Subject: Robot for landslide sites

We inspect and secure slopes after landslides, and build our own field equipment. We need a remote-controlled tracked robot in two vehicles: a carrier that crosses the debris, and a smaller tracked rover that it puts down beyond a drainage ditch. The rover works there, comes back and rides home on the carrier. Today our people wade across below an unstable face.

The ditches are up to 1.2 m wide, and the far bank may lie 100 mm lower. The carrier stands at the near edge. Both vehicles must climb 30° slopes and drive at 0.4 m/s. The rover carries 20 kg of instruments. Its tracks must follow ground that folds by 40° within their length, and a boulder against their side must not throw them off.

The ground is wet clay and rubble, so the carrier may press on it with no more than 20 kPa on average when travelling. It works in rain and mud. If the radio drops out or someone hits a stop button, both vehicles must stop and hold on the slope.

For transport, with the rover aboard, it must fit a trailer bed 2.3 m long and 1.45 m wide. Everything together may weigh 420 kg without the instruments. Our chargers and spares are 48 V. We need three hours' work per charge, at a mean draw of 900 W.

We would build two a year. Our trade is machining and sheet work. We have two fitters and nobody qualified to weld aluminium, and special tooling only makes sense for a piece that recurs by the hundred. Damaged pieces must be replaceable with hand tools.

# The design

## What the ditch, slope and clay ask

- **Climb:** 420 kg plus 20 kg on 30° pulls back with 440 × 9.81 × 0.5 = 2,160 N.
- **Rover load:** I estimate the rover at 83 kg. With instruments it weighs 103 kg, or 1,010 N.
- **Ditch:** something must carry that load over 1.2 m, yet fit in 2.3 m for travel.

## Getting the rover across

| Choice | Taken | Weighed against it | Why it loses |
|---|---|---|---|
| Crossing | One-piece 1,600 mm ramp that slides 750 mm into the deck | Same ramp, fixed | 2,770 mm long in travel |
| | | Lifting arm | The rover's middle lands 2.0 m ahead of the front roller: 2.0 kN·m, against 337 kg × 9.81 × 0.42 m = 1.39 kN·m. It tips |
| Rover track | Five links, four joints of ±12° | Rigid track frame | Cannot follow a 40° fold |
| | | Three links, two joints of 20° | If they also yaw by 20°, the chain bends sideways to a 325 mm radius in the same 113 mm between guides; it allows 457 mm |
| Frame | Bolted 30 mm slotted section | Welded frame | No welder, and no hand-tool repair |

The whole deck tilts about a hinge 370 mm above the ground. The ramp lands on level ground at 15°, with its end 1,420 mm ahead of the crawlers. At the full 20° it reaches 115 mm below ground level and still 1,385 mm ahead.

Once landed, the ramp spans 1,574 mm from front carriage to end bar. Stringers double the side rails up to 800 mm past the hinge. The weakest place is just beyond them. With the rover as a point load and the side rails taking it all, the moment is 1,010 × 914 × 660 / 1,574 = 387 N·m. The ramp's own 37 kg adds about 68 N·m. Half of the sum on one rail of about 2,500 mm³ gives 91 MPa; 6063-T6 yields at 170 MPa.

## The carrier tips if the ramp hangs free

With the rover and its load on an unsupported ramp, I estimate the centre of mass about 2 mm ahead of the front roller: the carrier is on the point of tipping. So the ramp must land first. The actuator's upper pin measures load. The deck stops tilting at 300 N on the ramp's end, and only then does the latch release the rover.

## Coming home

The runways stand 114 mm above the ramp's tread. Two 35° wedges bridge that step, with cleats that mesh with the rover's shoes and kerbs that steer it. There is 15 mm a side beside the central cover. A spring-driven bolt then catches a tongue on the rover's rear cross bar.

## A track that bends but keeps its chain

The joints are passive: the ground bends them, and blocks press them straight. Soft rubber serves pitch, and hard polyurethane serves yaw. The chain's tabs run under guide lips on both runs, so a sideways push bends the spine instead of lifting the chain. In a bend one run gains what the other loses, so no sprung tensioner is needed.

## Each axis: needed and given

| Axis | Needed | Given |
|---|---|---|
| Carrier sprockets | 2,160 N × 76.4 mm / 2 = 82 N·m each | 125 N·m rated, 300 peak. At peak the 30 mm shaft sees 87 MPa, counting only the 26 mm left by its keyseat; with the track's 3.9 kN bending it, 168 MPa. Quenched and tempered, as it must be ordered, 42CrMo4 yields at 650 MPa or more. Two 6206 bearings |
| Deck tilt | About 1,240 N·m level, ramp in; over a 472 mm lever, 2.6 kN | 3 kN, self-locking |
| Ramp slide | 37 kg up 20° = 124 N | 850 N rated, 20 × 10 ball screw, four carriages |
| Rover sprockets | On a wedge with the deck fully tilted (55°): 827 N × 54.6 mm / 2 = 23 N·m each | 35 N·m rated, 70 peak. The peak pulls 1.28 kN on a 1.9 kN chain; two 6004 bearings |
| Latch | 505 N on a 30° slope; about 800 N if the rover drives against it, at a grip of 0.8; both at once, 505 + 800 × cos 30° = 1,200 N | Bolt 5 kN, but the tongue's tip starts to yield near 1.5 kN |

The tilt figure rests on estimated masses. The rover's gearmotors lie across the tail links, and a 1:1 gear pair brings their torque round to the sprocket.

## Pieces for two machines a year

| Pieces | Material | Process, and what it asks |
|---|---|---|
| Frames, ramp frame | 6063-T6 section | Sawn; cores tapped M8, heads in counterbores |
| Ramp lanes | ABS, 8 mm | Cut from sheet; left room to grow in the rails' slots |
| Crawler side plates | S235, 5 mm | Laser cut, zinc plated; flat, no bends |
| Hoods, battery trays | 5052-H32 | Laser cut and folded; straight folds |
| Spine links | 6061-T6 | Box section, milled; both pin axes reamed through opposite walls |
| Knuckles | Acetal | Milled; plain bearing and stop in one |
| Shafts, hinge pins | 42CrMo4 | Turned |
| Spur gears | 42CrMo4 | Hobbed on the finished bore |
| Guides, wedges, bulkheads | PA12 | Printed; undercuts are allowed |
| 130 track shoes | Natural rubber on 6061 strips | Moulded; 260 a year justify the one mould |
| Mats, grip strips | EPDM | Cut from sheet |

Bought parts include the 180 mm rubber tracks, slat chains, gearmotors, actuator, ball screw, profile rails, latch, case, batteries and electrical units.

## Power, rain and cables

Two 48 V, 40 Ah packs hold 3,840 Wh. They stay aboard and charge through a socket on the rear bar. The rover has its own 48 V, 15 Ah pack.

The track drivers and the logic battery sit in IP66 enclosures. The deck's control rack sits under a hood between two sealed bulkheads. Fans draw outside air through a closed duct under its plate, so that air never enters the room.

Cables cross the hinge in a chain set at an 80 mm loop radius; its links stop at 70 mm.

On each vehicle, two relays in series cut its drives' contactors if its radio or one of its own stop buttons opens the circuit. Spring brakes then close.

## Building it and reaching into it

1. Join the floor beams and cheek plates, then fit drives, wheels, tracks and skirts.
2. Add the tilt actuator, trays and batteries, then the front beam and the side frames.
3. Build the deck with its slide and ramp on the bench, and pin it to the hinge. Then add the gantry.
4. Build each spine outward from its second link, thread the chain and screw on the shoes.
5. Join the tracks with cross bars, add the case, and test brakes and stops.

A flat deck covers the batteries. Without power, a socket on an extension winds the actuator, and the deck is let down on a strut before anyone reaches under it.

## Check against the brief

| Target | Verdict |
|---|---|
| 1.2 m ditch, bank 100 mm lower | Met: 1,385 mm at 115 mm down |
| 30° slope | Torque met for both vehicles. **Missed at a sharp foot:** the stowed ramp limits the approach angle to 23°, so steeper slopes need a rounded entry. Question to the buyer: can every such foot be rounded without anyone working under the face? If not, the ramp's last 300 mm must fold up in travel by remote control, on a joint that bears the rover. That leaves 918 - 300 = 618 mm ahead of the front roller, where 30° allows 385 / tan 30° = 667. Grip to be tested. With the rover aboard, the centre of mass is about 400 mm behind the front roller and 410 mm high, so the carrier tips only past 44°; the rover's own limit has to be worked out once its instruments have a place |
| 0.4 m/s | Met: 0.48 m/s for both |
| 20 kg of instruments | **Missed for want of a mount:** the loads above include them, but nothing holds them yet. Where they stand and how they are fixed has to be worked out from their sizes, which the buyer must give |
| 40° fold | Joints allow 48°; whether the rover's weight bends them that far is to be tested |
| Boulder at the side | To be tested |
| 20 kPa | Met in travel: 4,316 N / (2 × 180 × 825 mm) = 14.5 kPa. Unloading puts the weight on the front rollers, so it needs firm ground. It must be tested at a wet clay edge with nobody near; if that gives way, the carrier must stand further back and the ramp grow, by a length that folds up in travel so that the approach angle doesn't shrink |
| Rain and mud | To be tested. The gearmotors, tilt actuator, carrier's packs, isolator, stop buttons, beacons, cameras, antennas and the rover's case and main switch have no protection class in the model yet; it must be specified before release |
| Stop and hold | **Missed in part:** each vehicle stops on its own lost radio or stop button, but neither stops the other. A fail-safe radio link between their stop circuits must halt both when either opens or the link drops, at the cost of some needless halts. Its radios, its delay, and a release that doesn't leave each vehicle holding the other stopped have to be worked out. The model that follows has no folding ramp end, no mount for the instruments, no such link and no bar on moving the ramp or the carrier under the rover; the last two hold up its release. All track drives have brakes; holding on 30° to be tested |
| 2.3 × 1.45 m | Met: 2,020 × 1,296 mm |
| 420 kg | Met by estimate, 340 kg; to be weighed |
| 48 V, 3 h at 900 W | Met for the carrier: 3,840 / 900 = 4.3 h with fresh packs, and 3 h down to about 70% of their capacity. Two 30 Ah packs would save some 10 kg, but last 3.2 h fresh and fall short below 94%. The packs are 180 mm high, and their straps clear the lowered ramp by 16 mm. Not shown for the rover: its 720 Wh last 3 h only up to a mean of 240 W. Its draw has to be worked out from its duty, and its pack must grow if that is more |
| Two a year, hand tools | Met for the bolted frames, plates and shoes, with one mould. Pressed pins and bearings would need a press; a screw clamp with sleeves, turned by spanner, takes its place in the tool kit. The tightest fit, the deck's hinge pin, needs about 54 MPa × π × 25 × 11 mm × 0.2 = 9.3 kN, and an M16 screw gives 60 N·m / (0.2 × 16 mm) = 19 kN. The glued shaft bearings are changed with their bolted housings. Whether the clamp reaches and moves every fit is to be tried |

Four more points remain. The first and last stay open and hold up release; the other two I accept as trade-offs:

- Unloading is safe only with the ramp landed. So is loading: the control must bar the ramp from being lifted or drawn in, and the carrier from driving, until sensors show the rover clear of the ramp. The latch's tongue sensor shows it home; what shows it off the ramp's far end has to be worked out.
- The tongue is weaker than its latch.
- The yaw blocks may leave about 5° of bend after a skid turn, so the rover needs a short straight run before docking.
- The climb over the cleats under load is still to be tested.

design.py (build123d, millimetres) builds the pieces and their assembly, and ends with product, the parts list, where each made piece names the folder of its shop programs. Its other words: bodies: what moves as one, the first standing still; joins: how the copies of a body hold; joints: a tree, each at 0 in the pose drawn; stops: copies that meet at the end of a range; loops: pins that close a linkage; couples: gears, screws, belts and cables; rolls: how it runs on the floor; cables: drawn only; order: each copy with the way it comes from, and how far; show: about six seconds of the product at work; along: threaded on before the wire is fixed; carries: the load of its use; yearly: how many are made in a year; spec: the ratings, loads, sizes and flows of such a product; drives: what moves each axis; tools: tool points with their payload; unit: two parts of one bought reducer or screw; tolerances: datums, sizes and fits that matter, by piece. Part 1 of 6:

FILE: design.py
"""Tracked landslide response robot: a crawler carrier whose tilting deck pushes out a ramp, and a rover on two flexible tracks."""
import math
from collections import namedtuple
from contextlib import contextmanager

from build123d import *


FORE, AFT, LEFT, RIGHT, UP, DOWN = map(Vector, ((1, 0, 0), (-1, 0, 0), (0, 1, 0), (0, -1, 0), (0, 0, 1), (0, 0, -1)))
SIDES = {"left": 1, "right": -1}
BOTH = (-1, 1)
ON, UNDER = (Align.CENTER, Align.CENTER, Align.MIN), (Align.CENTER, Align.CENTER, Align.MAX)
PITCH = {3: 0.5, 4: 0.7, 5: 0.8, 6: 1, 8: 1.25, 10: 1.5, 16: 1.5}  # ISO 261 coarse threads, and that of an M16 cable gland
TAP_DRILL = {3: 2.5, 4: 3.3, 5: 4.2, 6: 5, 8: 6.8, 10: 8.5, 16: 14.5}
CLEAR = {3: 3.4, 4: 4.5, 5: 5.5, 6: 6.6, 8: 9, 10: 11}  # ISO 273 medium
CLINCH = {4: (5.4, 7.9), 5: (6.4, 8.7)}  # self-clinching nuts: shank and body
SEAL_WASHER = {4: (4.3, 12, 2), 6: (6.4, 16, 3)}  # stainless washers with bonded EPDM: bore, outside, thickness as tightened
LEAD_IN, SUNK_BELOW = 0.5, 0.3
EDGE_BREAK = 0.3  # on the cut edges that a hand meets
METAL_GRIP, WHEEL_GRIP, PLASTIC_GRIP = 0.02, 0.025, 0.08  # interference of a press fit; a wheel's bearings sit in N7, and stay tight to 65 C
KEY_GRIP, KEY_PLAY = 0.02, 0.06  # a shaft's keyseat is cut to P9, a hub's keyway to D10

# ---- Frame sections: 30 series, slot 8
CELL, HALF = 30, 15
SLOT_W, SLOT_LIP, SLOT_ROOM, SLOT_SHOULDER, SLOT_DEPTH = 8.2, 2.2, 16.5, 4.8, 9
CORE_D, CORE_TAP, HEAD_BORE = 6.8, 20, 14

# ---- Carrier frame
SIDE_Y, INNER_Y = 630, 400
LOW_Z, MID_Z, TOP_Z = 210, 315, 420
LOW_POSTS, TOP_POSTS = (-440, 55, 470), (-535, -130, 285, 655)
TIES_X, REAR_BAR_X = (-500, 15), -645
GANTRY_X, GANTRY_Z, GANTRY_TIE_Z = -645, 745, 450  # the deck passes the gantry with 30 mm, room for a finger
GUSSET_T, GUSSET_SCREWS = 3, ((0, -60), (45, 0), (115, 0))
FLOOR_BEAMS, JACK_BEAM = ((-420, 165), (150, 165)), (-170, 110)
STRUT_X, STRUT_TILT, STRUT_T, STRUT_FORK, STRUT_KNOB_X = -530, 18, 10, (56, 20), 330
STRUT_SLEEVE, STRUT_WASHER = (6.4, 12, 10.5), (6.4, 25, 2)

# ---- Main crawlers
TRACK_Y, TRACK_W, TRACK_T, TRACK_PITCH, TRACK_LUGS, CORD_IN = 515, 180, 10, 48, 50, 5  # the steel cords, which keep the pitch, lie in the middle of the carcass
TREAD_H, LUG_W, LUG_H, LUG_ROOT, LUG_TIP = 10, 36, 15, 22, 10
PLATE_IN, PLATE_T = 95, 5
SPROCKET_AT, SPROCKET_TEETH, SPROCKET_PCD, DRUM_PCD = (520, 140), 10, 72, 98
SPROCKET_R = TRACK_PITCH * SPROCKET_TEETH / (2 * math.pi)
DRUM_R = SPROCKET_R - CORD_IN  # sprocket and drums carry the track's inner face
IDLER_R, IDLER_W, IDLER_PCD, ROLLER_R, ROLLER_W, GROOVE_W, WHEEL_BORE = 85, 90, 102, 40, 110, 42, 38
IDLER_AT, ROLLER_Z = (-413.5, IDLER_R + TRACK_T + TREAD_H), ROLLER_R + TRACK_T + TREAD_H
ROLLERS_X = (-224, -12, 200, 412)
SKIRT = ((-500, 75), (-448, 18), (435, 18), (590, 105), (590, 225), (-500, 225))  # both plates stay 12 mm inside the tread, so that rubber meets a step first
SKIRT_SLOTS, SKIRT_SLOT_L, SKIRT_SLOT_H = (-385, -125, 105), 150, 40
SKIRT_SCREWS = (-400, -100, 200, 420)
OVAL_AT, OVAL_L, OVAL_H, OVAL_T, OVAL_SCREWS = (426, 118), 300, 112, 3, ((360, 90), (568, 112))
CHEEK = ((-500, 75), (-455, 30), (455, 30), (570, 78), (590, 105), (590, 330), (300, 330), (235, 205), (-200, 205), (-280, 330), (-470, 330), (-500, 230))
CHEEK_SCREWS, CHEEK_WINDOWS = (-440, -310, 330, 550), ((-15, 135, 200, 80), (355, 190, 130, 130), (-375, 245, 130, 70))
TENSION_BLOCK, TENSION_SCREWS, THRUST_D = (20, 76, 24), 28, 50
# Each bolt's head and lock nut lie in an opening of their plate, where a spanner reaches them; they take up a whole pitch of the track.
TENSIONERS, SPANNER_WINDOW = {"skirt": (-368, "Tension bolt", 60), "cheek": (-300, "Long tension bolt", 130)}, (-257, 74)
SHAFT_D, BEARING_Y, HOUSING_PCD, HOUSING_SPIGOT, GEARBOX_PCD, GEARBOX_PILOT = 30, 57, 90, 60, 120, 54
WHEEL_BEARING, SHAFT_BEARING, PULLEY_BEARING, SCREW_BEARING = (20, 47, 14), (30, 62, 16), (20, 42, 12), (15, 32, 9)  # 6204, 6206, 6004, 6002
GEARBOX_L, SLEEVE_GAP, WASHER_T = 110, 4, 4
HOUSING_FLANGE, BEARING_FLOAT = 12, 1.5
SHAFT_END = PLATE_IN + PLATE_T + GEARBOX_L - SLEEVE_GAP
MAIN_KEY, MAIN_KEYS_AT = (8, 7, 56, 4), (0, -155)  # DIN 6885 A: width, height, length, depth in the shaft

# ---- Battery trays
TRAY_Y, TRAY_W, TRAY_X, TRAY_T, TRAY_WALL = 225, 320, (-455, 185), 3, 35
BATTERY, PACK_PLUG_Z, BATTERY_X, STRAPS_X, STRAP_T, STRAP_FOOT = (320, 220, 180), 105, -237, (-330, -130), 2, 132  # the straps pass 16 under the lowered ramp
TRAY_SCREWS = [(x, y) for x in (FLOOR_BEAMS[0][0] - HALF, FLOOR_BEAMS[1][0] + HALF) for y in (-120, 120)]
TRAY_UNITS_X, TRAY_UNITS_Y, CLEAT, CLEAT_SCREWS = 50, 72, (16, 160, 5), 60
ENCLOSURE, ENCLOSURE_WALL, ENCLOSURE_LID, LID_SCREWS, GLAND_PITCH, GLAND_ROWS = (200, 300, 178), 2, 2, (91, 141), 28, (155, 112)
ENCLOSURE_LUGS, ENCLOSURE_LUG_W = (115, 98), 16
CHARGE_Y = 200
FOAM_T, FOAM_SQUEEZED = 5, 3.5
CABLE_CLIPS_Y, CABLE_CLIP_AT = (-400, -200, 0), (18, 7)
CLEATS_X = [BATTERY_X + s * (BATTERY[0] + CLEAT[0]) / 2 for s in BOTH]

# ---- Deck, about its hinge
HINGE_AT, TILT, TILT_MOST = (620, 370), 11, 20
DECK_REAR, DECK_FRONT, DECK_Y, SPINE_Y = -1220, 10, 515, 235
RAIL_Z, SPINE_Z, CROWN_Z = 134, 164, 209
GUIDE_FRONT, DECK_POSTS, DECK_RIBS, CROWN_BARS = -35, (-1100, -600, -90), (-1145, -770, -395, -5), (-1170, -480, -5)
DRIVE_BARS = (-965, -905)
HINGE_D, HINGE_BLOCK_W, HINGE_PLATE_T, HINGE_SCREWS = 25, 30, 12, (-68, -138)
BUSH, HINGE_PLAY = (32, 32, 39, 3.5), 0.2  # flanged bush to ISO 2795: outside, whole length, flange and its thickness
RUNWAY_Y, RUNWAY_T, MAT_Y, MAT_T = (256, 530), 3, (256, 498), 8
RUNWAY_SCREWS = (-1190, -800, -420, -40)
CROWN_T, CROWN_Y, CROWN_X, CROWN_SKIRT, CROWN_SCREWS = 3, 252, (-1188, 0), 53, (-1120, -620, -60)
CROWN_TOP = CROWN_Z + CROWN_T
STAND_X, STAND_Z, BRACE, BRACE_T, BRACE_FOOT = -1205, 690, 130, 20, 8
CORNER, CORNER_T, CORNER_SCREW = 35, 4, 22
HOOD_T, HOOD_FOOT = 2, 146
HOOD = ((-158, 0), (-130, 0), (-130, 100), (-95, 160), (95, 160), (130, 100), (130, 0), (158, 0))
HOOD_X, REAR_HOOD_X, HOOD_SCREW_IN = (-620, -150), (-865, -624), 40
FAN_X, FAN_Y, FAN, FAN_HOLES = -685, 44, (80, 80, 25), 71.5
BOX_X, BOX_Y, BOX_H, BOX_T, BOX_FOOT, BOX_WALL_SCREWS = (-1186, -1030), 140, 208, 2, 156, (-100, 100)
SHELF_POST, SHELF_T, SHELF_X, SHELF_NECK, SHELF_Y, BUMPER_W, BUMPER_T = (-1005, 115), 4, (-920, -838), 135, 252, 14, 25
SHELF_BAR_X = SHELF_POST[0] - HALF  # the posts stand on the bar's front cell
SHELF_Z = 219  # its underside above the crown plate: the bumper hangs higher than the latch's flared mouth, 16 clear of the tongue
GROMMETS, GROMMET_D, DRAINS = ((-800, 0), (-1075, -100), (-868, 80)), 32, ((-640, -115), (-640, 115))
STOP_AT, REAR_STOP_AT, LAMPS_AT, FIELD_BOX_AT, COMPUTER_AT, RACK_X = (-100, -70), (-1095, -199), (-164, 95), (-935, 0), (-1108, 20), -410
FIELD_SOCKETS, M12_SOCKET, M12_PLUG = ((14, 76), (14, 48), (14, 20), (-14, 34), (-14, 62)), (16, 4, 8), (15, 45)  # M12 to IEC 61076-2-101: boss, its height and its thread; the plug's body
BULKHEADS_X, BULKHEAD_W, BULKHEAD_WALL, BULKHEAD_SCREWS = {"End": -835, "Rear": -622, "Front": -198}, 20, 3, 70
ENTRY, ENTRY_Z, ENTRY_PITCH, GUARD_T = (152, 24), 116, 16, 1
DUCT, DUCT_X, RACK_LIFT = (80, 20, 2), (-638, -182), 12
LATCH, LATCH_X, LATCH_SCREWS, LATCH_MOUTH, BOLT_X, BOLT_D, BOLT_L, BOLT_STROKE = (75, 90, 95), -912, (25, 32), (20, 42), 14, 12, 36, 28
RELEASE_D, RELEASE_DOWN = 5, 32
TONGUE_W, TONGUE_T, TONGUE_SLOT, TONGUE_SCREWS = 84, 6, (54, 18), (-30, 0, 30)
FRONT_CAMERA_Y = 110
ANTENNAS, CAMERA_LEAD_AT = {"Box antenna": (-1075, -60), "Link antenna": (-1146, 88), "Radio antenna": (-1085, 20)}, (-1150, -60)
CHAIN_Y, CHAIN_W, CHAIN_H, CHAIN_R, CHAIN_LINK, CHAIN_X = -565, 26, 18, 80, 30, 50
CHAIN_LEAST_R = 70  # where the chain's links meet their stops: its loop tightens as the deck tilts on
CHAIN_REAR, CHAIN_END, CHAIN_TRAY_X, CHAIN_SHELF_X, CHAIN_SHELF_Z = -1150, 340, (320, 590), (-1170, -20), 104
CHAIN_LOW = MID_Z + HALF + 3 + CHAIN_H / 2
CHAIN_Z = (CHAIN_LOW + CHAIN_R - HINGE_AT[1] + CHAIN_X * math.sin(math.radians(TILT))) / math.cos(math.radians(TILT))
CLEVIS_H, CLEVIS_GAP, CLEVIS_W, CLEVIS_FOOT, CLEVIS_SCREWS, CLEVIS_R, CLEVIS_FLOOR, JACK_PIN = 35, 26, 50, 12, (-56, -36, 36, 56), 10, 14, 12
LOAD_PIN_L, LOAD_HEAD, KEEPER, KEEPER_FLAT, KEEPER_SCREWS = 57, 24, (28, 15, 3), 3.5, ((-8, -12.5), (8, -12.5))  # flat and screws from the pin's axis

# ---- Ramp and its slide, about the deck's hinge
RAMP_X, RAMP_Z, RAMP_Y, LANE_Y, KEEL_Y, RUNGS_X, STROKE = (-140, 1460), 30, 435, 235, 30, (465, 712), 750
PANEL_T, PANEL_IN, PANEL_GROWTH, STRIP_W, STRIP_T, STRIP_PITCH = 8, 8.3, 4, 54, 12, 56
STRINGER_END, STRINGER_SCREWS, STRINGER_WASHER = 800, (-90, 85, 260, 435, 610, 770), (6.4, 17, 3)
GUIDE_Z, BLOCKS_X, BLOCK_L, BLOCK_W, BLOCK_HOLES, GUIDE_SCREWS = 15, (-354, -114), 78, 44, (36, 32), range(-1119, -80, 60)  # size 20 profile rail
OVERTRAVEL, STOP, STOP_PAD_T = 8, (26, 40, 22), 6
GUIDE_X = (BLOCKS_X[0] - BLOCK_L / 2 - STROKE - OVERTRAVEL, BLOCKS_X[1] + BLOCK_L / 2 + OVERTRAVEL)
STOPS_X = [x + s * (STOP_PAD_T + STOP[0] / 2) for x, s in zip(GUIDE_X, BOTH)]
SHOE_PLATE_X, SHOE_PLATE_H, SHOE_PLATE_SCREWS, SHOE_GROOVE, SHOE_SEAT, SHOE_WINDOWS = (DECK_RIBS[2], 122), 80, (52, 112), 6, 4, (-290, -234, -178, -50, 5)
LIMITS_X, LIMIT_Y, LIMIT_GAP = (SHOE_PLATE_X[0], SHOE_PLATE_X[0] - STROKE), 458, 2  # two ribs carry the switches that see the left shoe's rear end
WEDGE_SLOPE, WEDGE_Y, WEDGE_WALL, WEDGE_SCREWS, WEDGE_FLOAT = 35, (256, 498), 5, (300, 380, 460), 2
KERB_H, KERB_FLARE, CLEAT_H, CLEAT_W, CLEAT_FLANK, CLEATS, FIRST_CLEAT, CREST_H = 32, 45, 10, 5, 2, 4, 38, 8
SCREW_Z, SCREW_L, TUBE, TUBE_X, END_BLOCK_T, END_FOOT, END_SPIGOT = 115, 874, (80, 60, 3), (-60, 730), 20, 28, 6
NUT_PCD, DRIVE_X, DRIVE_W, DRIVE_SCREWS, CAP_T, CAP_HOLES, FLANGE_PCD = 47, (-980, -890), 80, 28, 4, 44, 70

# ---- Rover, about the middle of its second links
ROVER_X, ROVER_YAW, ROVER_Y = 474, -3, 390
FLEX = {"left": ((-3.5, -1), (0, -9), (0, -8), (0, -2)), "right": ((-11.5, -1), (0, -9), (0, -9), (6, -4))}  # pitch and yaw of each spine joint
FLEX_MOST = 12
# Each belt is a side-flexing slat chain, ISO 4348 type 880 TAB: it bends sideways to a radius of 457, and its tabs run under the guides' lips. Heights are from its pins.
SLAT_PITCH, PULLEY_TEETH, SHOES, SLAT_W, SLAT_Z, SLAT_L = 38.1, 9, 65, 114.3, (3.6, 7.6), (36, 31)
HINGE_W, BARREL_W, BARREL_D, TAB_W, TAB_Z, TOOTH_W = 43, 34, 11, 55.5, (-11.5, -7.5), 15.9
BELT_R = SLAT_PITCH / 2 / math.sin(math.pi / PULLEY_TEETH)
LINK = (SHOES - PULLEY_TEETH) * SLAT_PITCH / 10
SHOE_W, SHOE_L, SHOE_TIP, SHOE_H, SHOE_DROP, SHOE_FLAT = 240, 33, 26, 20, 15, 84
SHOE_STRIP, SHOE_SCREW_Y, SHOE_WELL = (15, 160, 6), 33, 11  # flat bar 15 x 6
SLAT_NUT = (7, 8, 11, 1.5)  # the chain's stainless M5 insert: barrel and its length, flange and its thickness
TREAD_GIVE = 0.5  # shoes and grip strips give so much under the rover's weight
RUNWAY_TOP, TREAD_TOP = RAIL_Z + HALF + RUNWAY_T + MAT_T, RAMP_Z + PANEL_T / 2 + STRIP_T
ROVER_Z = TREAD_TOP + BELT_R + SLAT_Z[1] + SHOE_H - TREAD_GIVE
LINK_TUBE, KNUCKLE_L, PIN_OFFSET, SPINE_PIN, LUG_R, LUG_BACK = (80, 60, 5), 84, 7, 10, 14, 34
SPRING, SPRING_SQUEEZE, SEAT_T, SEAT_SCREWS_Y = (52, 34, 20), 0.5, 10, (-22, 22)
# Polyurethane bar of 90 Shore A: at 5 degrees 35 N m in the two rear joints, and 21 in the two front ones, which swing less of the track.
YAW_SPRINGS = {"Rear yaw spring": (55, 35), "Front yaw spring": (45, 35)}
PIN_GRIP, KNUCKLE_PLAY, BELT_PLAY = 0.03, 0.4, 0.8
GUIDE_HOLD, GUIDE_FLARE, GUIDE_W, PAD_END, PAD_SCREW_X = 50, 25, 76, -50, 23
WING_W, WING_RIB, WING_RIBS = 116, 4, 5
TAIL_CUT, NOSE_CUT, FORK_SCREWS_Z, TAIL_SCREWS, NOSE_SCREWS = 13, 50, 21.5, (32, 54), (-20, 30)
TAIL_DOWEL, TAIL_DOWELS_X = (8, 16), (22, 57)  # they bear 110 MPa on the link's wall at the peak torque
DOWEL_PLAY, DOWEL_POSITION = 0.05, 0.02  # the dowels are tight in the plates and slide into the link, with play for the scatter of their holes' positions
FORK_T, FORK_R, NOSE_T, NOSE_BLOCK_X, NOSE_COLLAR = 15, 54, 6, 66, (20, 18)  # round the wheels the plates back the slats' edges, 2 mm under them
NOSE_TAKE_UP, NOSE_BOLT = (-4, 20), 70  # the axle's travel; a link taken out of the chain moves it back by half a pitch
GEAR_M, GEAR_Z, GEAR_W, GEAR_Y, GEAR_HUB_D, GEAR_HUB, PULLEY_HUB = 2.5, 35, 14, 60, 34, 22, (42, 40)
GEAR_GAP, COVER_H, COVER_ROOF, COVER_BORE, COVER_SPIGOT, COVER_PLAY = GEAR_M * GEAR_Z, (30, 57), 3, 97, 5, 0.2
COVER_SCREWS = [(x, s * z) for x, z in ((-78, 48), (-48, 48), (26, 39)) for s in BOTH]
COVER_SEAL, COVER_SEAL_SQUEEZED = 3, 2
PULLEY_KEY, GEAR_KEY = (6, 6, 36, 3.5), (6, 6, 32, 3.5)  # DIN 6885 A: 54 MPa on the flank at the rated 35 N m, 108 at the peak
OUTRIGGER_D, OUTRIGGERS_X, POST_Y, ROVER_POSTS, ROVER_BAR_Z = 20, (-24, 24), 150, (-40, 75), 162
CRADLE_Y, CRADLE_Z, CRADLE_SCREWS = 170, 247, (-62, 158)
POD, POD_X, POD_Y, POD_FLOOR, POD_WALL, POD_LID, POD_SCREWS = (110, 54, 52), 88, 146, -12, 3, 24, 48
POD_SCREW_SEAT = 6
POD_SIDE = "left"  # one pod, inboard of this track
BRACKET_T, BRACKET_SCREWS_Z = 5, 20
CASE, CASE_X, CASE_SPLIT, CASE_WALL, CASE_R = (385, 620, 200), 24, 148, 5, 32
CASE_RIBS, LATCH_Y, CASE_HINGE_Y, PADLOCK_Y, CASE_LUGS_X = (195, 228), 205, 190, 262, 56
CASE_RACK_X, CASE_BATTERY_X = -58, 118
PANEL_AT, PANEL, PANEL_SCREWS, PANEL_GLANDS = (-20, 88), (115, 70, 4), (49, 27), (-20, 20)
GASKET_T, GASKET_SQUEEZED, GLAND_HOLE = 2, 1.6, 24
KNOB_AT, SIDE_GLAND_AT = (135, 72), (78, 72)
LID_ANTENNA_AT, LID_STOP_AT, CASE_CAMERA_AT = (18, -20), (108, 30), (-130, 60)
FLOOR_GLAND_AT = (110, 230)

# ---- Electronics rack, the same in carrier and rover
RACK, RACK_MOUNTS, MOUNT_H = (400, 220, 3), (192, 98), 15
RACK_UNITS = {"Servo driver": ((-105, -50), (-105, 50)), "Converter": ((5, 55),), "Fuse unit": ((0, -55),), "Receiver": ((115, 70),)}
BOARD, BOARD_AT, BOARD_HOLES, BOARD_LIFT = (120, 100, 1.6), (112, -35), (55, 45), 8
UNITS = {"Servo driver": (110, 70, 35), "Converter": (100, 60, 30), "Fuse unit": (90, 70, 60), "Receiver": (70, 45, 22), "Track driver": (150, 100, 55), "Power unit": (150, 110, 90),
         "Logic battery": (150, 110, 130), "Computer": (100, 170, 70), "Field box": (60, 100, 95), "Stop box": (70, 90, 62), "Rover battery": (100, 280, 120), "Lid stop box": (66, 66, 70),
         "Lid antenna": (110, 72, 38), "Box antenna": (90, 90, 26), "Link antenna": (56, 56, 20), "Radio antenna": (56, 56, 20), "Rear stop box": (66, 54, 90), "Tilt sensor": (40, 26, 14)}
SOCKETS = {"Servo driver": 4, "Converter": 2, "Fuse unit": 5, "Receiver": 4, "Track driver": 4, "Power unit": 11, "Logic battery": 1, "Computer": 5, "Rover battery": 1}
FINS = {"Servo driver": 7, "Converter": 6, "Track driver": 10, "Computer": 16}
BOARD_PLUGS = {"supply": (-42, -42), "stop": (-26, -42), "coil": (-10, -42), "lamps": (24, -42), "fans": (40, -42),
               "bus": (-38, 42), "radio": (-20, 42), "sensor 1": (-2, 42), "sensor 2": (14, 42), "trunk": (37, 42)}


# ---- Modelling helpers
Holes = namedtuple("Holes", "points way d depth kind thread")
DRILLED, TURNED, FOLDED = [], [], []  # the holes, half sections and folds of the pieces built so far, for the machines' programs


def holes(points, way, d, depth, kind="drill", thread=None):
    """Holes whose mouths look along way. kind: drill, flat (a counterbore), ream, bore, sink or tap; a blind tap has a thread shorter than its hole."""
    DRILLED.append(Holes([Vector(p) for p in points], way, d, depth, kind, thread or depth))
    with Locations(*[Plane(p, z_dir=way) for p in points]):
        if kind == "sink":
            Cone(d / 2 - depth, d / 2, depth, align=UNDER, mode=Mode.SUBTRACT)
        else:
            Cylinder(d / 2, thread or depth, align=UNDER, mode=Mode.SUBTRACT)
        if kind in ("ream", "bore"):
            Cone(d / 2, d / 2 + LEAD_IN, LEAD_IN, align=UNDER, mode=Mode.SUBTRACT)
        if kind == "tap" and thread and thread < depth:
            Cylinder(TAP_DRILL[d] / 2, depth, align=UNDER, mode=Mode.SUBTRACT)


def countersunk(points, way, d, t):
    """Holes through a thickness t for ISO 10642 screws, whose heads lie just below the face."""
    mouth = 2.24 * d + 2 * SUNK_BELOW
    holes(points, way, CLEAR[d], t)
    holes(points, way, mouth, (mouth - CLEAR[d]) / 2, "sink")


def block(x, y, z, mode=Mode.ADD):
    """A box between two values of x, of y and of z."""
    with Locations((sum(x) / 2, sum(y) / 2, sum(z) / 2)):
        return Box(abs(x[1] - x[0]), abs(y[1] - y[0]), abs(z[1] - z[0]), mode=mode)


def rod(start, way, d, length, mode=Mode.ADD):
    with Locations(Plane(start, z_dir=way)):
        return Cylinder(d / 2, length, align=ON, mode=mode)


def span(size, middle=0):
    return middle - size / 2, middle + size / 2


def ring_of(d, count=4, start=45):
    """Points on a pitch circle."""
    return [(d / 2 * math.cos(a), d / 2 * math.sin(a)) for a in (math.radians(start + 360 * k / count) for k in range(count))]


def corners(x, y):
    return [(i * x, j * y) for i in BOTH for j in BOTH]


def level(points, z):
    return [(x, y, z) for x, y in points]


def outline(points, radius=0, plane=Plane.XY):
    """A sketch through the points, with its corners rounded."""
    with BuildSketch(plane) as sketch:
        Polygon(*(points if sum(a[0] * b[1] - a[1] * b[0] for a, b in zip(points, [*points[1:], points[0]])) > 0 else points[::-1]), align=None)
        if radius:
            fillet(sketch.vertices(), radius)
    return sketch.sketch


def turned(points):
    """Revolves a half section, given as (diameter, z), about Z."""
    TURNED.append(points)
    return revolve(outline([(d / 2, z) for d, z in points], plane=Plane.XZ), Axis.Z)


def mirrored(points):
    """Completes a half section that is the same either side of z = 0."""
    return [*points, *[(d, -z) for d, z in reversed(points)]]


Fold = namedtuple("Fold", "points t radius")


def folded(points, t, x):
    """The section, at x[0], of sheet of thickness t, folded along X; the points (y, z) follow its underside, and the metal lies to their left."""
    radius = t if t < 3 else 4
    FOLDED.append(Fold(points, t, radius))
    path = [Vector(p) for p in points]
    normals = [(b - a).normalized().rotate(Axis.Z, 90) for a, b in zip(path, path[1:])]
    upper = [p + (m + n) * (t / (1 + m.dot(n))) for p, m, n in zip(path, [normals[0], *normals], [*normals, normals[-1]])]
    with BuildSketch(Plane.YZ.offset(x[0])) as section:
        add(outline([(p.X, p.Y) for p in [*path, *reversed(upper)]]))
        for k in range(1, len(path) - 1):
            rising = normals[k - 1].cross(normals[k]).Z > 0
            for corner, r in ((path[k], radius + t * rising), (upper[k], radius + t * (not rising))):
                fillet(section.vertices().sort_by_distance(corner)[0], r)
    return section.sketch


def break_rim(piece, t, *more):
    """Breaks the cut edges of sheet, t thick, that is folded along X: at both ends, along both sides, and any more that are given."""
    side = t * piece.part.bounding_box().size.X
    rim = [*piece.faces().filter_by(Axis.X), *piece.faces().filter_by(lambda face: abs(face.area - side) < 0.01)]
    chamfer([edge for edge in piece.edges() if edge in more or sum(edge in face.edges() for face in rim) == 1], EDGE_BREAK)


def keyway(key, shaft_d, z):
    """A closed keyseat on the +X side of a shaft along Z."""
    width, _, length, depth = key
    with BuildSketch(Plane((shaft_d / 2 - depth, 0, z), x_dir=UP, z_dir=FORE)) as seat:
        SlotOverall(length, width - KEY_GRIP)
    extrude(seat.sketch, depth, mode=Mode.SUBTRACT)


def key_top(key, shaft_d):
    """How far the keyway of a hub reaches from the axis."""
    return shaft_d / 2 + key[1] - key[3] + 0.3


def feet(unit):
    """The two tapped feet of a bought unit."""
    length, width, _ = UNITS[unit]
    return [(s * (length / 2 - 12), 0) if length > width else (0, s * (width / 2 - 12)) for s in BOTH]


def socket_of(unit, number):
    """The middle of a keyed socket on top of a bought unit; they stand in rows from its +X end."""
    length, width, height = UNITS[unit]
    row = min(SOCKETS[unit], (width - 6) // 20)
    return Vector(length / 2 - 14 - 18 * (number // row), (number % row - (row - 1) / 2) * 20, height + 1)


def shifted(points, by):
    return [(x + by[0], y + by[1]) for x, y in points]


# ---- Frame sections
Bar = namedtuple("Bar", "start end cells joints taps", defaults=(1, (), ()))  # joints: (places along it, height of the cell, side of the screw's head)
ENDS = ((AFT, 0), (FORE, 0))
ENDS_2 = tuple((way, z) for way in (AFT, FORE) for z in (-HALF, HALF))


def cells_of(count):
    return [CELL * k - HALF * (count - 1) for k in range(count)]


def bar_profile(count):
    """The outline (y, z) of a section that is count cells high, and the voids between its cells."""
    neck, room, floor = SLOT_W / 2, SLOT_ROOM / 2, SLOT_ROOM / 2 - (SLOT_DEPTH - SLOT_SHOULDER)
    flank = [(neck, 0), (neck, SLOT_LIP), (room, SLOT_LIP), (room, SLOT_SHOULDER), (floor, SLOT_DEPTH)]
    slot = [(-u, depth) for u, depth in flank] + flank[::-1]
    top = HALF * count
    side = [(HALF - depth, z + u) for z in cells_of(count) for u, depth in slot] + [(HALF, top - 1), (HALF - 1, top)]
    side += [(-u, top - depth) for u, depth in slot] + [(1 - HALF, top), (-HALF, top - 1)]
    void = [(floor, -SLOT_DEPTH), (HALF - SLOT_LIP, -0.5), (HALF - SLOT_LIP, 0.5), (floor, SLOT_DEPTH)]
    voids = [[(y, z + HALF + u) for y, u in void + [(-y, -u) for y, u in void]] for z in cells_of(count)[:-1]]
    return side + [(-y, -z) for y, z in side], voids


def bar_joints(bar):
    """Each row of screws in a section: the mouths of the holes, the side of the heads, and the metal that they pass."""
    return [([Vector(x, 0, z) + way * (HALF * bar.cells if way.Z else HALF) for x in places], way, CELL * bar.cells if way.Z else CELL) for places, z, way in bar.joints]


def open_ends(bar):
    """The ends of a section that aren't screwed against another by every cell."""
    return [x for x, way in ((bar.start, AFT), (bar.end, FORE)) if sum(way == tap for tap, _ in bar.taps) < bar.cells]


def section_bar(bar):
    """A sawn section along X, counterbored for the M8 screws that draw the next one's tapped core against it; the edges of an open end are broken."""
    rim, voids = bar_profile(bar.cells)
    with BuildPart() as piece:
        with BuildSketch(Plane.YZ.offset(bar.start)):
            add(outline(rim))
            for void in voids:
                add(outline(void), mode=Mode.SUBTRACT)
            with Locations(*[(0, z) for z in cells_of(bar.cells)]):
                Circle(CORE_D / 2, mode=Mode.SUBTRACT)
        extrude(amount=bar.end - bar.start)
        for x in open_ends(bar):
            chamfer(piece.faces().filter_by(Axis.X).sort_by_distance((x, 0, 0))[0].edges().filter_by(GeomType.LINE), EDGE_BREAK)
        for mouths, way, through in bar_joints(bar):
            holes(mouths, way, CLEAR[8], through)
            holes(mouths, way, HEAD_BORE, SLOT_DEPTH, "flat")
        for way, z in bar.taps:
            holes([(bar.end if way.X > 0 else bar.start, 0, z)], way, 8, CORE_TAP, "tap")
    return piece.part


def across(half, **more):
    return Bar(-half, half, **more)


LOW_RAIL = Bar(REAR_BAR_X - HALF, 640, joints=((LOW_POSTS, 0, DOWN),))
BARS = {
    "Floor beam": across(TRACK_Y - PLATE_IN - PLATE_T, cells=2, taps=ENDS_2),
    "Inner rail": Bar(-550, HINGE_AT[0] - HALF, joints=((TIES_X, 0, RIGHT),), taps=ENDS[1:]),
    "Cage post": Bar(0, MID_Z - LOW_Z - CELL, taps=ENDS),
    "Cage tie": Bar(0, SIDE_Y - INNER_Y - CELL, taps=ENDS),
    "Front beam": across(SIDE_Y - HALF, cells=2, joints=(((-INNER_Y, INNER_Y), HALF, RIGHT),), taps=((AFT, HALF), (FORE, HALF))),
    "Cross bar": across(SIDE_Y - HALF, taps=ENDS),
    "Top rail": Bar(GANTRY_X + HALF, 780, joints=((TOP_POSTS, 0, UP),), taps=ENDS[:1]),
    "Gantry bar": across(SIDE_Y + HALF, joints=(((-SIDE_Y, SIDE_Y), 0, UP),)),
    "Deck post": Bar(CELL, RAIL_Z - HALF, taps=ENDS),
    "Deck rib": Bar(SPINE_Y + HALF, DECK_Y - HALF, taps=ENDS),
    "Deck end beam": across(DECK_Y - HALF, cells=2, joints=(((-SPINE_Y, SPINE_Y), 0, DOWN),), taps=ENDS_2),
    "Crown bar": across(SPINE_Y - HALF, taps=ENDS),
    "Drive bar": across(SPINE_Y - HALF, joints=(((-DRIVE_SCREWS, DRIVE_SCREWS), 0, UP),), taps=ENDS),
    "Shelf bar": across(SPINE_Y - HALF, cells=2, joints=(((-SHELF_POST[1], SHELF_POST[1]), HALF, RIGHT),), taps=ENDS_2),
    "Stand post": Bar(CELL, STAND_Z - HALF, joints=(((RAIL_Z, SPINE_Z), 0, UP),), taps=ENDS),
    "Stand bar": across(SPINE_Y + HALF, joints=(((-SPINE_Y, SPINE_Y), 0, UP),)),
    "Shelf post": Bar(0, SHELF_Z, taps=ENDS),
    "Ramp side rail": Bar(RAMP_X[0] + CELL, RAMP_X[1] - CELL, taps=ENDS),
    "Ramp stringer": Bar(RAMP_X[0] + CELL, STRINGER_END),
    "Ramp rail": Bar(RAMP_X[0] + CELL, RAMP_X[1] - CELL, joints=((RUNGS_X, 0, LEFT),), taps=ENDS),
    "Ramp rung": Bar(KEEL_Y + HALF, LANE_Y - HALF, taps=ENDS),
    "Ramp end bar": across(RAMP_Y + HALF, joints=(([s * y for s in BOTH for y in (KEEL_Y, LANE_Y, RAMP_Y)], 0, RIGHT),)),
    "Rover post": Bar(HALF, ROVER_BAR_Z - HALF, taps=ENDS),
    "Rover cross bar": across(ROVER_Y + POST_Y + HALF, joints=(([s * ROVER_Y + t * POST_Y for s in BOTH for t in BOTH], 0, UP), ((-CRADLE_Y, CRADLE_Y), 0, DOWN))),
    "Cradle post": Bar(ROVER_BAR_Z + HALF, CRADLE_Z - HALF, taps=ENDS),
    "Cradle rail": Bar(CASE_X - 160, CASE_X + 160, joints=((ROVER_POSTS, 0, UP),)),
}
for _side, _s in SIDES.items():
    _hand, _out = _side.capitalize(), LEFT * _s
    BARS |= {
        f"{_hand} low rail": LOW_RAIL._replace(joints=(*LOW_RAIL.joints, ((REAR_BAR_X,), 0, _out))),
        f"{_hand} mid rail": Bar(TOP_POSTS[0] - HALF, TOP_POSTS[-1] + HALF, joints=((TOP_POSTS, 0, DOWN), (LOW_POSTS, 0, UP), ((*TIES_X, HINGE_AT[0]), 0, _out))),
        f"{_hand} gantry post": Bar(TOP_Z - HALF, GANTRY_Z - HALF, joints=(((TOP_Z,), 0, UP), ((GANTRY_TIE_Z,), 0, _out)), taps=ENDS[1:]),
        f"{_hand} guide beam": Bar(DECK_REAR, GUIDE_FRONT, 2, ((DECK_POSTS, 0, DOWN), ((STAND_X,), -HALF, _out), ((STAND_X, *STOPS_X), HALF, _out))),
        f"{_hand} deck rail": Bar(DECK_REAR, DECK_FRONT, joints=((DECK_POSTS, 0, UP), (DECK_RIBS, 0, _out))),
        f"{_hand} deck spine": Bar(STAND_X + HALF, DECK_FRONT, 3, ((DECK_RIBS, -CELL, -_out), (sorted((*CROWN_BARS, *DRIVE_BARS, *span(CELL, SHELF_BAR_X))), CELL, _out)), ((AFT, -CELL), (AFT, 0))),
        f"{_hand} post rail": Bar(ROVER_POSTS[0] - HALF, ROVER_POSTS[1] + HALF, joints=((ROVER_POSTS, 0, DOWN), (OUTRIGGERS_X, 0, _out))),
    }


def make_floor_beam():
    return section_bar(BARS["Floor beam"])


def make_inner_rail():
    return section_bar(BARS["Inner rail"])


def make_cage_post():
    return section_bar(BARS["Cage post"])


def make_cage_tie():
    return section_bar(BARS["Cage tie"])


def make_front_beam():
    return section_bar(BARS["Front beam"])


def make_cross_bar():
    return section_bar(BARS["Cross bar"])


def make_top_rail():
    return section_bar(BARS["Top rail"])


def make_gantry_bar():
    return section_bar(BARS["Gantry bar"])


def make_deck_post():
    return section_bar(BARS["Deck post"])


def make_deck_rib():
    return section_bar(BARS["Deck rib"])


def make_deck_end_beam():
    return section_bar(BARS["Deck end beam"])


def make_crown_bar():
    return section_bar(BARS["Crown bar"])


def make_drive_bar():
    return section_bar(BARS["Drive bar"])


def make_shelf_bar():
    """A double section, laid flat, with two screws in each end: the shelf's posts twist it when the rover meets the bumper or pulls at the latch."""
    with BuildPart() as piece:
        add(section_bar(BARS["Shelf bar"]))
        holes([(y, HALF, NUT_RELIEF_X - SHELF_BAR_X) for y in BOX_WALL_SCREWS], LEFT, HEAD_BORE, NUT_RELIEF_DEPTH, "flat")
    return piece.part


def make_stand_post():
    return section_bar(BARS["Stand post"])


def make_stand_bar():
    return section_bar(BARS["Stand bar"])


def make_shelf_post():
    return section_bar(BARS["Shelf post"])


def make_ramp_side_rail():
    return section_bar(BARS["Ramp side rail"])


def make_ramp_stringer():
    """Doubles a side rail where the ramp's moment is greatest."""
    with BuildPart() as piece:
        add(section_bar(BARS["Ramp stringer"]))
        holes([(x, 0, -HALF) for x in STRINGER_SCREWS], DOWN, CLEAR[6], CELL)
    return piece.part


def make_ramp_rail():
    return section_bar(BARS["Ramp rail"])


def make_ramp_rung():
    return section_bar(BARS["Ramp rung"])


def make_ramp_end_bar():
    return section_bar(BARS["Ramp end bar"])


def make_rover_post():
    return section_bar(BARS["Rover post"])


def make_rover_cross_bar():
    return section_bar(BARS["Rover cross bar"])


def make_cradle_post():
    return section_bar(BARS["Cradle post"])


def make_cradle_rail():
    return section_bar(BARS["Cradle rail"])


def make_left_low_rail():
    return section_bar(BARS["Left low rail"])


def make_left_mid_rail():
    return section_bar(BARS["Left mid rail"])


def make_left_gantry_post():
    return section_bar(BARS["Left gantry post"])


def make_left_guide_beam():
    return section_bar(BARS["Left guide beam"])


def make_left_deck_rail():
    return section_bar(BARS["Left deck rail"])


def make_left_deck_spine():
    return section_bar(BARS["Left deck spine"])


def make_left_post_rail():
    return section_bar(BARS["Left post rail"])


def make_right_low_rail():
    return section_bar(BARS["Right low rail"])


def make_right_mid_rail():
    return section_bar(BARS["Right mid rail"])


def make_right_gantry_post():
    return section_bar(BARS["Right gantry post"])


def make_right_guide_beam():
    return section_bar(BARS["Right guide beam"])


def make_right_deck_rail():
    return section_bar(BARS["Right deck rail"])


def make_right_deck_spine():
    return section_bar(BARS["Right deck spine"])


def make_right_post_rail():
    return section_bar(BARS["Right post rail"])


# ---- Main crawlers
def crawler_plate_holes(plate, side):
    """What both plates of a crawler carry: roller axles, tension blocks and the sprocket's bearing housing. side is 1 for the plate left of its track."""
    holes([(x, ROLLER_Z, PLATE_T) for x in ROLLERS_X], UP, CLEAR[10], PLATE_T)
    holes([(TENSIONERS[plate][0], IDLER_AT[1] + s * TENSION_SCREWS, PLATE_T) for s in BOTH], UP, CLEAR[6], PLATE_T)
    holes([(*SPROCKET_AT, PLATE_T)], UP, HOUSING_SPIGOT + 0.3, PLATE_T)
    countersunk(level(shifted(ring_of(HOUSING_PCD, start=0), SPROCKET_AT), PLATE_T * (side < 0)), DOWN * side, 6, PLATE_T)


def skirt_plate(s):
    with BuildPart() as piece:
        with BuildSketch():
            add(outline(SKIRT, 12))
            with Locations(*[(x, IDLER_AT[1]) for x in SKIRT_SLOTS]):
                SlotOverall(SKIRT_SLOT_L, SKIRT_SLOT_H, mode=Mode.SUBTRACT)
        extrude(amount=PLATE_T)
        crawler_plate_holes("skirt", s)
        countersunk([(x, LOW_Z, PLATE_T * (s > 0)) for x in SKIRT_SCREWS], UP * s, 6, PLATE_T)  # flush beside the track's edge
        holes(level(OVAL_SCREWS, PLATE_T), UP, 5, PLATE_T, "tap")
    return piece.part


def cheek_plate(s):
    with BuildPart() as piece:
        with BuildSketch():
            add(outline(CHEEK, 12))
            with Locations((SKIRT_SLOTS[0], IDLER_AT[1])):
                SlotOverall(SKIRT_SLOT_L, SKIRT_SLOT_H, mode=Mode.SUBTRACT)
            for x, z, length, height in CHEEK_WINDOWS:
                with Locations((x, z)):
                    RectangleRounded(length, height, 25, mode=Mode.SUBTRACT)
            with Locations((SPANNER_WINDOW[0], IDLER_AT[1])):
                RectangleRounded(SPANNER_WINDOW[1], SKIRT_SLOT_H, 6, mode=Mode.SUBTRACT)
        extrude(amount=PLATE_T)
        crawler_plate_holes("cheek", -s)
        holes([(x, MID_Z, PLATE_T) for x in CHEEK_SCREWS], UP, CLEAR[6], PLATE_T)
        holes([(x + s * HALF, z, PLATE_T) for x, z in (*FLOOR_BEAMS, JACK_BEAM) for s in BOTH], UP, CLEAR[8], PLATE_T)
        holes(level(shifted(ring_of(GEARBOX_PCD), SPROCKET_AT), PLATE_T), UP, CLEAR[8], PLATE_T)
    return piece.part


def make_left_skirt_plate():
    return skirt_plate(1)


def make_right_skirt_plate():
    return skirt_plate(-1)


def make_left_cheek_plate():
    return cheek_plate(1)


def make_right_cheek_plate():
    return cheek_plate(-1)


def make_oval_cover():
    with BuildPart() as piece:
        with BuildSketch(), Locations(OVAL_AT):
            SlotOverall(OVAL_L, OVAL_H)
        extrude(amount=OVAL_T)
        holes(level(OVAL_SCREWS, OVAL_T), UP, CLEAR[5], OVAL_T)
        holes([(ROLLERS_X[-1], ROLLER_Z, OVAL_T)], UP, 22, OVAL_T)
    return piece.part


def guide_wheel(radius, width):
    """A wheel with a groove for the track's lugs and a sealed 6204 bearing in each end."""
    _, outer, wide = WHEEL_BEARING
    d, end, root, seat = 2 * radius, width / 2, 2 * (radius - LUG_H - 1), outer - WHEEL_GRIP
    return mirrored([(root, GROOVE_W / 2), (d, GROOVE_W / 2), (d, end - 2), (d - 4, end), (seat + 1, end), (seat, end - 0.5), (seat, end - wide), (WHEEL_BORE, end - wide)])


def make_road_roller():
    with BuildPart() as piece:
        turned(guide_wheel(ROLLER_R, ROLLER_W))
    return piece.part


def make_idler_wheel():
    with BuildPart() as piece:
        turned(guide_wheel(IDLER_R, IDLER_W))
        holes(level(ring_of(IDLER_PCD, 10), IDLER_W / 2), UP, 25, IDLER_W)
    return piece.part


def fixed_axle(d, collar, shoulder, end, thread):
    """An axle with a shoulder for each bearing and a tapped hole in each end."""
    with BuildPart() as piece:
        turned(mirrored([(collar, shoulder), (d, shoulder), (d, end - 1), (d - 2, end), (0, end)]))
        for s in BOTH:
            holes([(0, 0, s * end)], UP * s, thread, 2.8 * thread, "tap", 2.2 * thread)
    return piece.part


def make_roller_axle():
    return fixed_axle(WHEEL_BEARING[0], 25, ROLLER_W / 2 - WHEEL_BEARING[2], PLATE_IN, 10)


def make_idler_axle():
    return fixed_axle(WHEEL_BEARING[0], 25, IDLER_W / 2 - WHEEL_BEARING[2], PLATE_IN - 2, 10)


def make_roller_spacer():
    length, bore = PLATE_IN - ROLLER_W / 2, WHEEL_BEARING[0] + 0.2
    with BuildPart() as piece:
        turned([(bore, 0), (26, 0), (27, 0.5), (27, length - 0.5), (26, length), (bore, length)])
    return piece.part


def make_idler_spacer():
    length, bore = PLATE_IN - IDLER_W / 2, WHEEL_BEARING[0] + 0.2
    with BuildPart() as piece:
        turned([(bore, 0), (THRUST_D - 1, 0), (THRUST_D, 0.5), (THRUST_D, TENSION_BLOCK[2]), (27, TENSION_BLOCK[2]), (27, length), (bore, length)])
    return piece.part


def make_axle_collar():
    with BuildPart() as piece:
        turned([(CLEAR[10], -WASHER_T), (48, -WASHER_T), (50, 1 - WASHER_T), (50, 0), (SKIRT_SLOT_H - 0.4, 0), (SKIRT_SLOT_H - 0.4, 3.5), (SKIRT_SLOT_H - 1.4, 4), (CLEAR[10], 4)])
    return piece.part


def make_tension_block():
    length, width, height = TENSION_BLOCK
    with BuildPart() as piece:
        Box(length, width, height, align=ON)
        holes([(0, s * TENSION_SCREWS, 0) for s in BOTH], DOWN, 6, 18, "tap", 13)
        holes([(length / 2, 0, height / 2)], FORE, 8, length, "tap")
    return piece.part


def make_sprocket():
    mouth, floor = LUG_ROOT / 2 + 2, DRUM_R - LUG_H - 1.5
    with BuildPart() as piece:
        with BuildSketch():
            Circle(DRUM_R)
            with BuildSketch(mode=Mode.PRIVATE) as pocket:
                add(outline([(floor, -LUG_TIP / 2 - 3), (DRUM_R + 4, -mouth - 2), (DRUM_R + 4, mouth + 2), (floor, LUG_TIP / 2 + 3)]))
                fillet(pocket.vertices().group_by(Axis.X)[0], 8.5)
            with PolarLocations(0, SPROCKET_TEETH):
                add(pocket.sketch, mode=Mode.SUBTRACT)
        extrude(amount=LUG_W / 2, both=True)
        holes([(0, 0, LUG_W / 2)], UP, SHAFT_D + 0.02, LUG_W, "bore")
        holes(level(ring_of(SPROCKET_PCD, 5, 36), LUG_W / 2), UP, 18, LUG_W)
        holes(level(ring_of(SPROCKET_PCD, 5, 0), LUG_W / 2), UP, CLEAR[6], LUG_W)
        block((0, key_top(MAIN_KEY, SHAFT_D)), span(MAIN_KEY[0] + KEY_PLAY), span(LUG_W), Mode.SUBTRACT)
    return piece.part


def make_sprocket_drum():
    """Carries the track beside the sprocket, whose key reaches on into it."""
    length, d, bore = BEARING_Y - LUG_W / 2, 2 * DRUM_R, SHAFT_D + 0.1
    with BuildPart() as piece:
        turned([(bore, 0), (70, 0), (70, 3), (d - 4, 3), (d, 5), (d, length - 12), (d - 4, length - 10), (48, length - 10), (48, length - 4), (40, length), (bore, length)])
        holes(level(ring_of(DRUM_PCD, 9), length - 10), UP, 25, length - 10)
        block((0, key_top(MAIN_KEY, SHAFT_D)), span(MAIN_KEY[0] + KEY_PLAY), (0, length), Mode.SUBTRACT)
    return piece.part


def make_sprocket_shaft():
    outer, inner = BEARING_Y + SHAFT_BEARING[2] - 0.5, 0.5 - SHAFT_END
    with BuildPart() as piece:
        turned([(0, inner), (SHAFT_D - 2, inner), (SHAFT_D, inner + 1), (SHAFT_D, outer - 1), (SHAFT_D - 2, outer), (0, outer)])
        holes([(0, 0, outer)], UP, 10, 28, "tap", 22)
        holes([(0, 0, inner)], DOWN, 10, 28, "tap", 22)
        for z in MAIN_KEYS_AT:
            keyway(MAIN_KEY, SHAFT_D, z)
    return piece.part

def make_bearing_housing():
    """Its bore, which is cut with the bearing's seat, centres the gearbox on the shaft. The gearbox alone sets the shaft endwise:
    the bearing's outer ring slides to its place in this seat (H7), clear of the shoulder, as the shaft's stack is clamped. A slow retaining compound
    then fixes it there without preload, so that it takes the track's side load and doesn't creep in the aluminium."""
    _, outer, wide = SHAFT_BEARING
    height, seat = PLATE_IN - BEARING_Y, outer + 0.03
    shoulder = height - wide - BEARING_FLOAT
    with BuildPart() as piece:
        turned([(GEARBOX_PILOT, -3), (GEARBOX_PILOT + 2, -4), (HOUSING_SPIGOT - 1, -4), (HOUSING_SPIGOT, -3.5), (HOUSING_SPIGOT, 0), (104, 0), (104, HOUSING_FLANGE), (76, HOUSING_FLANGE), (76, height - 1), (74, height),
                (seat + 1, height), (seat, height - 0.5), (seat, shoulder), (GEARBOX_PILOT, shoulder)])
        holes(level(ring_of(HOUSING_PCD, start=0), HOUSING_FLANGE), UP, 6, HOUSING_FLANGE, "tap")
    return piece.part


def make_shaft_spacer():
    length = PLATE_IN + PLATE_T + SLEEVE_GAP - BEARING_Y - SHAFT_BEARING[2]
    with BuildPart() as piece:
        turned([(SHAFT_D + 0.1, 0), (38, 0), (39, 0.5), (39, length - 0.5), (38, length), (SHAFT_D + 0.1, length)])
    return piece.part


def make_end_washer():
    with BuildPart() as piece:
        Cylinder(19.5, WASHER_T, align=ON)
        holes([(0, 0, WASHER_T)], UP, CLEAR[10], WASHER_T)
    return piece.part


def track_runs():
    """The inside of a main track as wheels (centre, radius) and the outward normals of the straights that leave them, anticlockwise from the sprocket."""
    wheels = [(Vector(SPROCKET_AT), DRUM_R), (Vector(IDLER_AT), IDLER_R), (Vector(ROLLERS_X[-1], ROLLER_Z), ROLLER_R)]
    normals = [(b - a).normalized().rotate(Axis.Z, -math.degrees(math.acos((r - q) / (b - a).length))) for (a, r), (b, q) in zip(wheels, wheels[1:] + wheels[:1])]
    return wheels, normals


def track_line(offset):
    wheels, normals = track_runs()
    with BuildLine() as line:
        for k, (centre, r) in enumerate(wheels):
            (after, q), before, out = wheels[(k + 1) % 3], normals[k - 1], normals[k]
            wrap = (math.atan2(out.Y, out.X) - math.atan2(before.Y, before.X)) % math.tau
            ThreePointArc(*[centre + before.rotate(Axis.Z, math.degrees(wrap * f)) * (r + offset) for f in (0, 0.5, 1)])
            Line(centre + out * (r + offset), after + out * (q + offset))
    return line.wire()


def make_main_track():
    """An endless rubber track with steel cords, cross bars outside and drive lugs inside."""
    inside, cords = track_line(0), track_line(CORD_IN)
    first = cords.param_at_point(Vector(SPROCKET_AT) + FORE * SPROCKET_R)
    sense = math.copysign(1, cords.tangent_at(first).Y)
    stations = [Plane(cords.position_at(u), x_dir=cords.tangent_at(u) * sense, z_dir=UP).location * Pos(0, CORD_IN) for u in ((first + k / TRACK_LUGS) % 1 for k in range(TRACK_LUGS))]
    with BuildPart() as piece:
        with BuildSketch():
            add(Face(track_line(TRACK_T)))
            add(Face(inside), mode=Mode.SUBTRACT)
            with Locations(*stations):
                add(outline([(-13, -3), (-13, -TRACK_T + 2), (-9, -TRACK_T - TREAD_H), (9, -TRACK_T - TREAD_H), (13, -TRACK_T + 2), (13, -3)]))
        extrude(amount=TRACK_W / 2, both=True)
        with BuildSketch(), Locations(*stations):
            add(outline([(-LUG_ROOT / 2, -2), (LUG_ROOT / 2, -2), (LUG_TIP / 2, LUG_H), (-LUG_TIP / 2, LUG_H)]))
        extrude(amount=LUG_W / 2, both=True)
    return piece.part


def make_main_gearmotor():
    """A hollow-shaft bevel gearbox with its flange on z = 0 and a pilot on it, and an 80 mm motor with brake and encoder."""
    middle = -GEARBOX_L / 2
    with BuildPart() as piece:
        with BuildSketch():
            RectangleRounded(136, 136, 34)
        extrude(amount=-GEARBOX_L)
        turned([(0, 0), (GEARBOX_PILOT - 0.04, 0), (GEARBOX_PILOT - 0.04, 7), (GEARBOX_PILOT - 2, 8), (0, 8)])
        rod((-68, 0, middle), AFT, 90, 45)
        with BuildSketch(Plane.YZ.offset(-113)), Locations((0, middle)):
            RectangleRounded(80, 80, 10)
        extrude(amount=-150)
        rod((-263, 0, middle), AFT, 72, 42)
        holes([(0, 0, 8)], UP, 45.1, GEARBOX_L + 8)
        holes(level(ring_of(GEARBOX_PCD), 0), UP, 8, 16, "tap")
    return piece.part


def make_main_output():
    with BuildPart() as piece:
        rod((0, 0, -SLEEVE_GAP), DOWN, 45, GEARBOX_L - 2 * SLEEVE_GAP)
        holes([(0, 0, 0)], UP, SHAFT_D + 0.02, GEARBOX_L)
        block((0, key_top(MAIN_KEY, SHAFT_D)), span(MAIN_KEY[0] + KEY_PLAY), (-GEARBOX_L, 0), Mode.SUBTRACT)
    return piece.part


# ---- Carrier
def make_gusset():
    with BuildPart() as piece:
        extrude(outline([(-HALF, HALF), (-HALF, -80), (90, -80), (140, -HALF), (140, HALF)], 4), GUSSET_T)
        holes(level(GUSSET_SCREWS, GUSSET_T), UP, CLEAR[6], GUSSET_T)
    return piece.part


CLEAT_FIXINGS = [[(x, s * CLEAT_SCREWS) for s in BOTH] for x in CLEATS_X]  # the rear pair lies over a slot of the floor beam
STRAP_FIXINGS = [(x, s * STRAP_FOOT) for x in STRAPS_X for s in BOTH]
ENCLOSURE_FIXINGS = [p for s in BOTH for p in shifted(feet("Track driver"), (0, s * TRAY_UNITS_Y))]
LUG_FIXINGS = [[(TRAY_UNITS_X + t * ENCLOSURE_LUGS[0], s * ENCLOSURE_LUGS[1]) for s in BOTH] for t in BOTH]  # the front pair lies over a slot of the floor beam


def make_battery_tray():
    y = TRAY_W / 2
    with BuildPart() as piece:
        extrude(folded([(-y, TRAY_WALL), (-y, 0), (y, 0), (y, TRAY_WALL)], TRAY_T, TRAY_X), TRAY_X[1] - TRAY_X[0])
        holes(level(TRAY_SCREWS, TRAY_T), UP, CLEAR[6], TRAY_T)
        holes(level(CLEAT_FIXINGS[0] + LUG_FIXINGS[1], TRAY_T), UP, CLEAR[5], TRAY_T)
        holes(level(CLEAT_FIXINGS[1] + STRAP_FIXINGS + LUG_FIXINGS[0], TRAY_T), UP, CLINCH[5][0], TRAY_T)
        holes(level(shifted(ENCLOSURE_FIXINGS, (TRAY_UNITS_X, 0)), TRAY_T), UP, SEAL_WASHER[4][1] + 4, TRAY_T)  # they clear the enclosure's sealing washers, and drain the tray
        break_rim(piece, TRAY_T)
    return piece.part


def glands_of(s):
    """The places (y, z) of the glands in an enclosure's front wall: its units' leads above, the motor's two below."""
    count = 9 if s > 0 else 3
    return [((k - (count - 1) / 2) * GLAND_PITCH, GLAND_ROWS[0]) for k in range(count)] + [(s * (TRAY_UNITS_Y + t * GLAND_PITCH / 2), GLAND_ROWS[1]) for t in BOTH]


def make_enclosure(s):
    """A stock box of sheet aluminium, drilled for its glands and for its units' screws, whose sealing washers lie on its own floor.
    Four lugs outside the sealed room hold it on the tray, which carries the heat off."""
    (length, width, height), wall = ENCLOSURE, ENCLOSURE_WALL
    with BuildPart() as piece:
        with BuildSketch():
            RectangleRounded(length, width, 4)
        extrude(amount=height)
        with BuildSketch(), GridLocations(0, 2 * ENCLOSURE_LUGS[1], 1, 2):
            SlotCenterToCenter(2 * ENCLOSURE_LUGS[0], ENCLOSURE_LUG_W)
        extrude(amount=wall)
        holes(level(corners(*ENCLOSURE_LUGS), wall), UP, CLEAR[5], wall)
        block(span(length - 2 * wall), span(width - 2 * wall), (wall, height - 8), Mode.SUBTRACT)
        block(span(length - 32), span(width - 32), (wall, height), Mode.SUBTRACT)
        holes(level(corners(*LID_SCREWS), height), UP, 4, 8, "tap")
        holes(level(ENCLOSURE_FIXINGS, 0), DOWN, CLEAR[4], wall)
        holes([(length / 2, y, z) for y, z in glands_of(s)], FORE, 16, wall)
    return piece.part


def make_enclosure_lid():
    with BuildPart() as piece:
        with BuildSketch():
            RectangleRounded(ENCLOSURE[0], ENCLOSURE[1], 4)
        extrude(amount=ENCLOSURE_LID)
        holes(level(corners(*LID_SCREWS), ENCLOSURE_LID), UP, CLEAR[4], ENCLOSURE_LID)
    return piece.part


def make_charge_socket():
    """Looks aft from under its screw cap; one screw holds its foot."""
    with BuildPart() as piece:
        Box(CELL, 44, 44, align=ON)
        fillet(piece.edges().filter_by(Axis.X).group_by(Axis.Z)[-1], 8)
        block(span(CELL), (0, 44), (0, 4))
        rod((-HALF, 0, 24), AFT, 36, 18)
        holes([(0, 33, 4)], UP, CLEAR[6], 4)
    return piece.part


def hat(half, height, foot):
    return [(-foot, 0), (-half, 0), (-half, height), (half, height), (half, 0), (foot, 0)]


def make_battery_strap():
    with BuildPart() as piece:
        extrude(folded(hat(BATTERY[1] / 2 + FOAM_SQUEEZED, BATTERY[2] + FOAM_SQUEEZED, STRAP_FOOT + 12), STRAP_T, span(CELL)), CELL)
        holes([(0, s * STRAP_FOOT, STRAP_T) for s in BOTH], UP, CLEAR[5], STRAP_T)
    return piece.part


def make_battery_pad():
    """Foam tape over the top and sides of the pack, under a strap."""
    y, z = BATTERY[1] / 2, BATTERY[2]
    with BuildPart() as piece:
        block(span(CELL), span(2 * (y + FOAM_T)), (20, z + FOAM_T))
        fillet(piece.edges().filter_by(Axis.X).group_by(Axis.Z)[-1], 10)
        block(span(CELL), span(2 * y), (0, z), Mode.SUBTRACT)
    return piece.part


def make_cable_clip():
    """A P-clip for a 10 mm cable along Y, on one M6 screw."""
    x, z = CABLE_CLIP_AT
    with BuildPart() as piece:
        block((-9, x), span(14), (0, 3))
        rod((x, -7, z), LEFT, 15, 14)
        block((-9, 2 * x), span(14), (-1, 0), Mode.SUBTRACT)
        holes([(x, 7, z)], LEFT, 10.2, 14)
        holes([(0, 0, 3)], UP, CLEAR[6], 3)
    return piece.part


def make_battery_cleat():
    with BuildPart() as piece:
        with BuildSketch():
            RectangleRounded(CLEAT[0], CLEAT[1], 3)
        extrude(amount=CLEAT[2])
        holes([(0, s * CLEAT_SCREWS, CLEAT[2]) for s in BOTH], UP, CLEAR[5], CLEAT[2])
    return piece.part
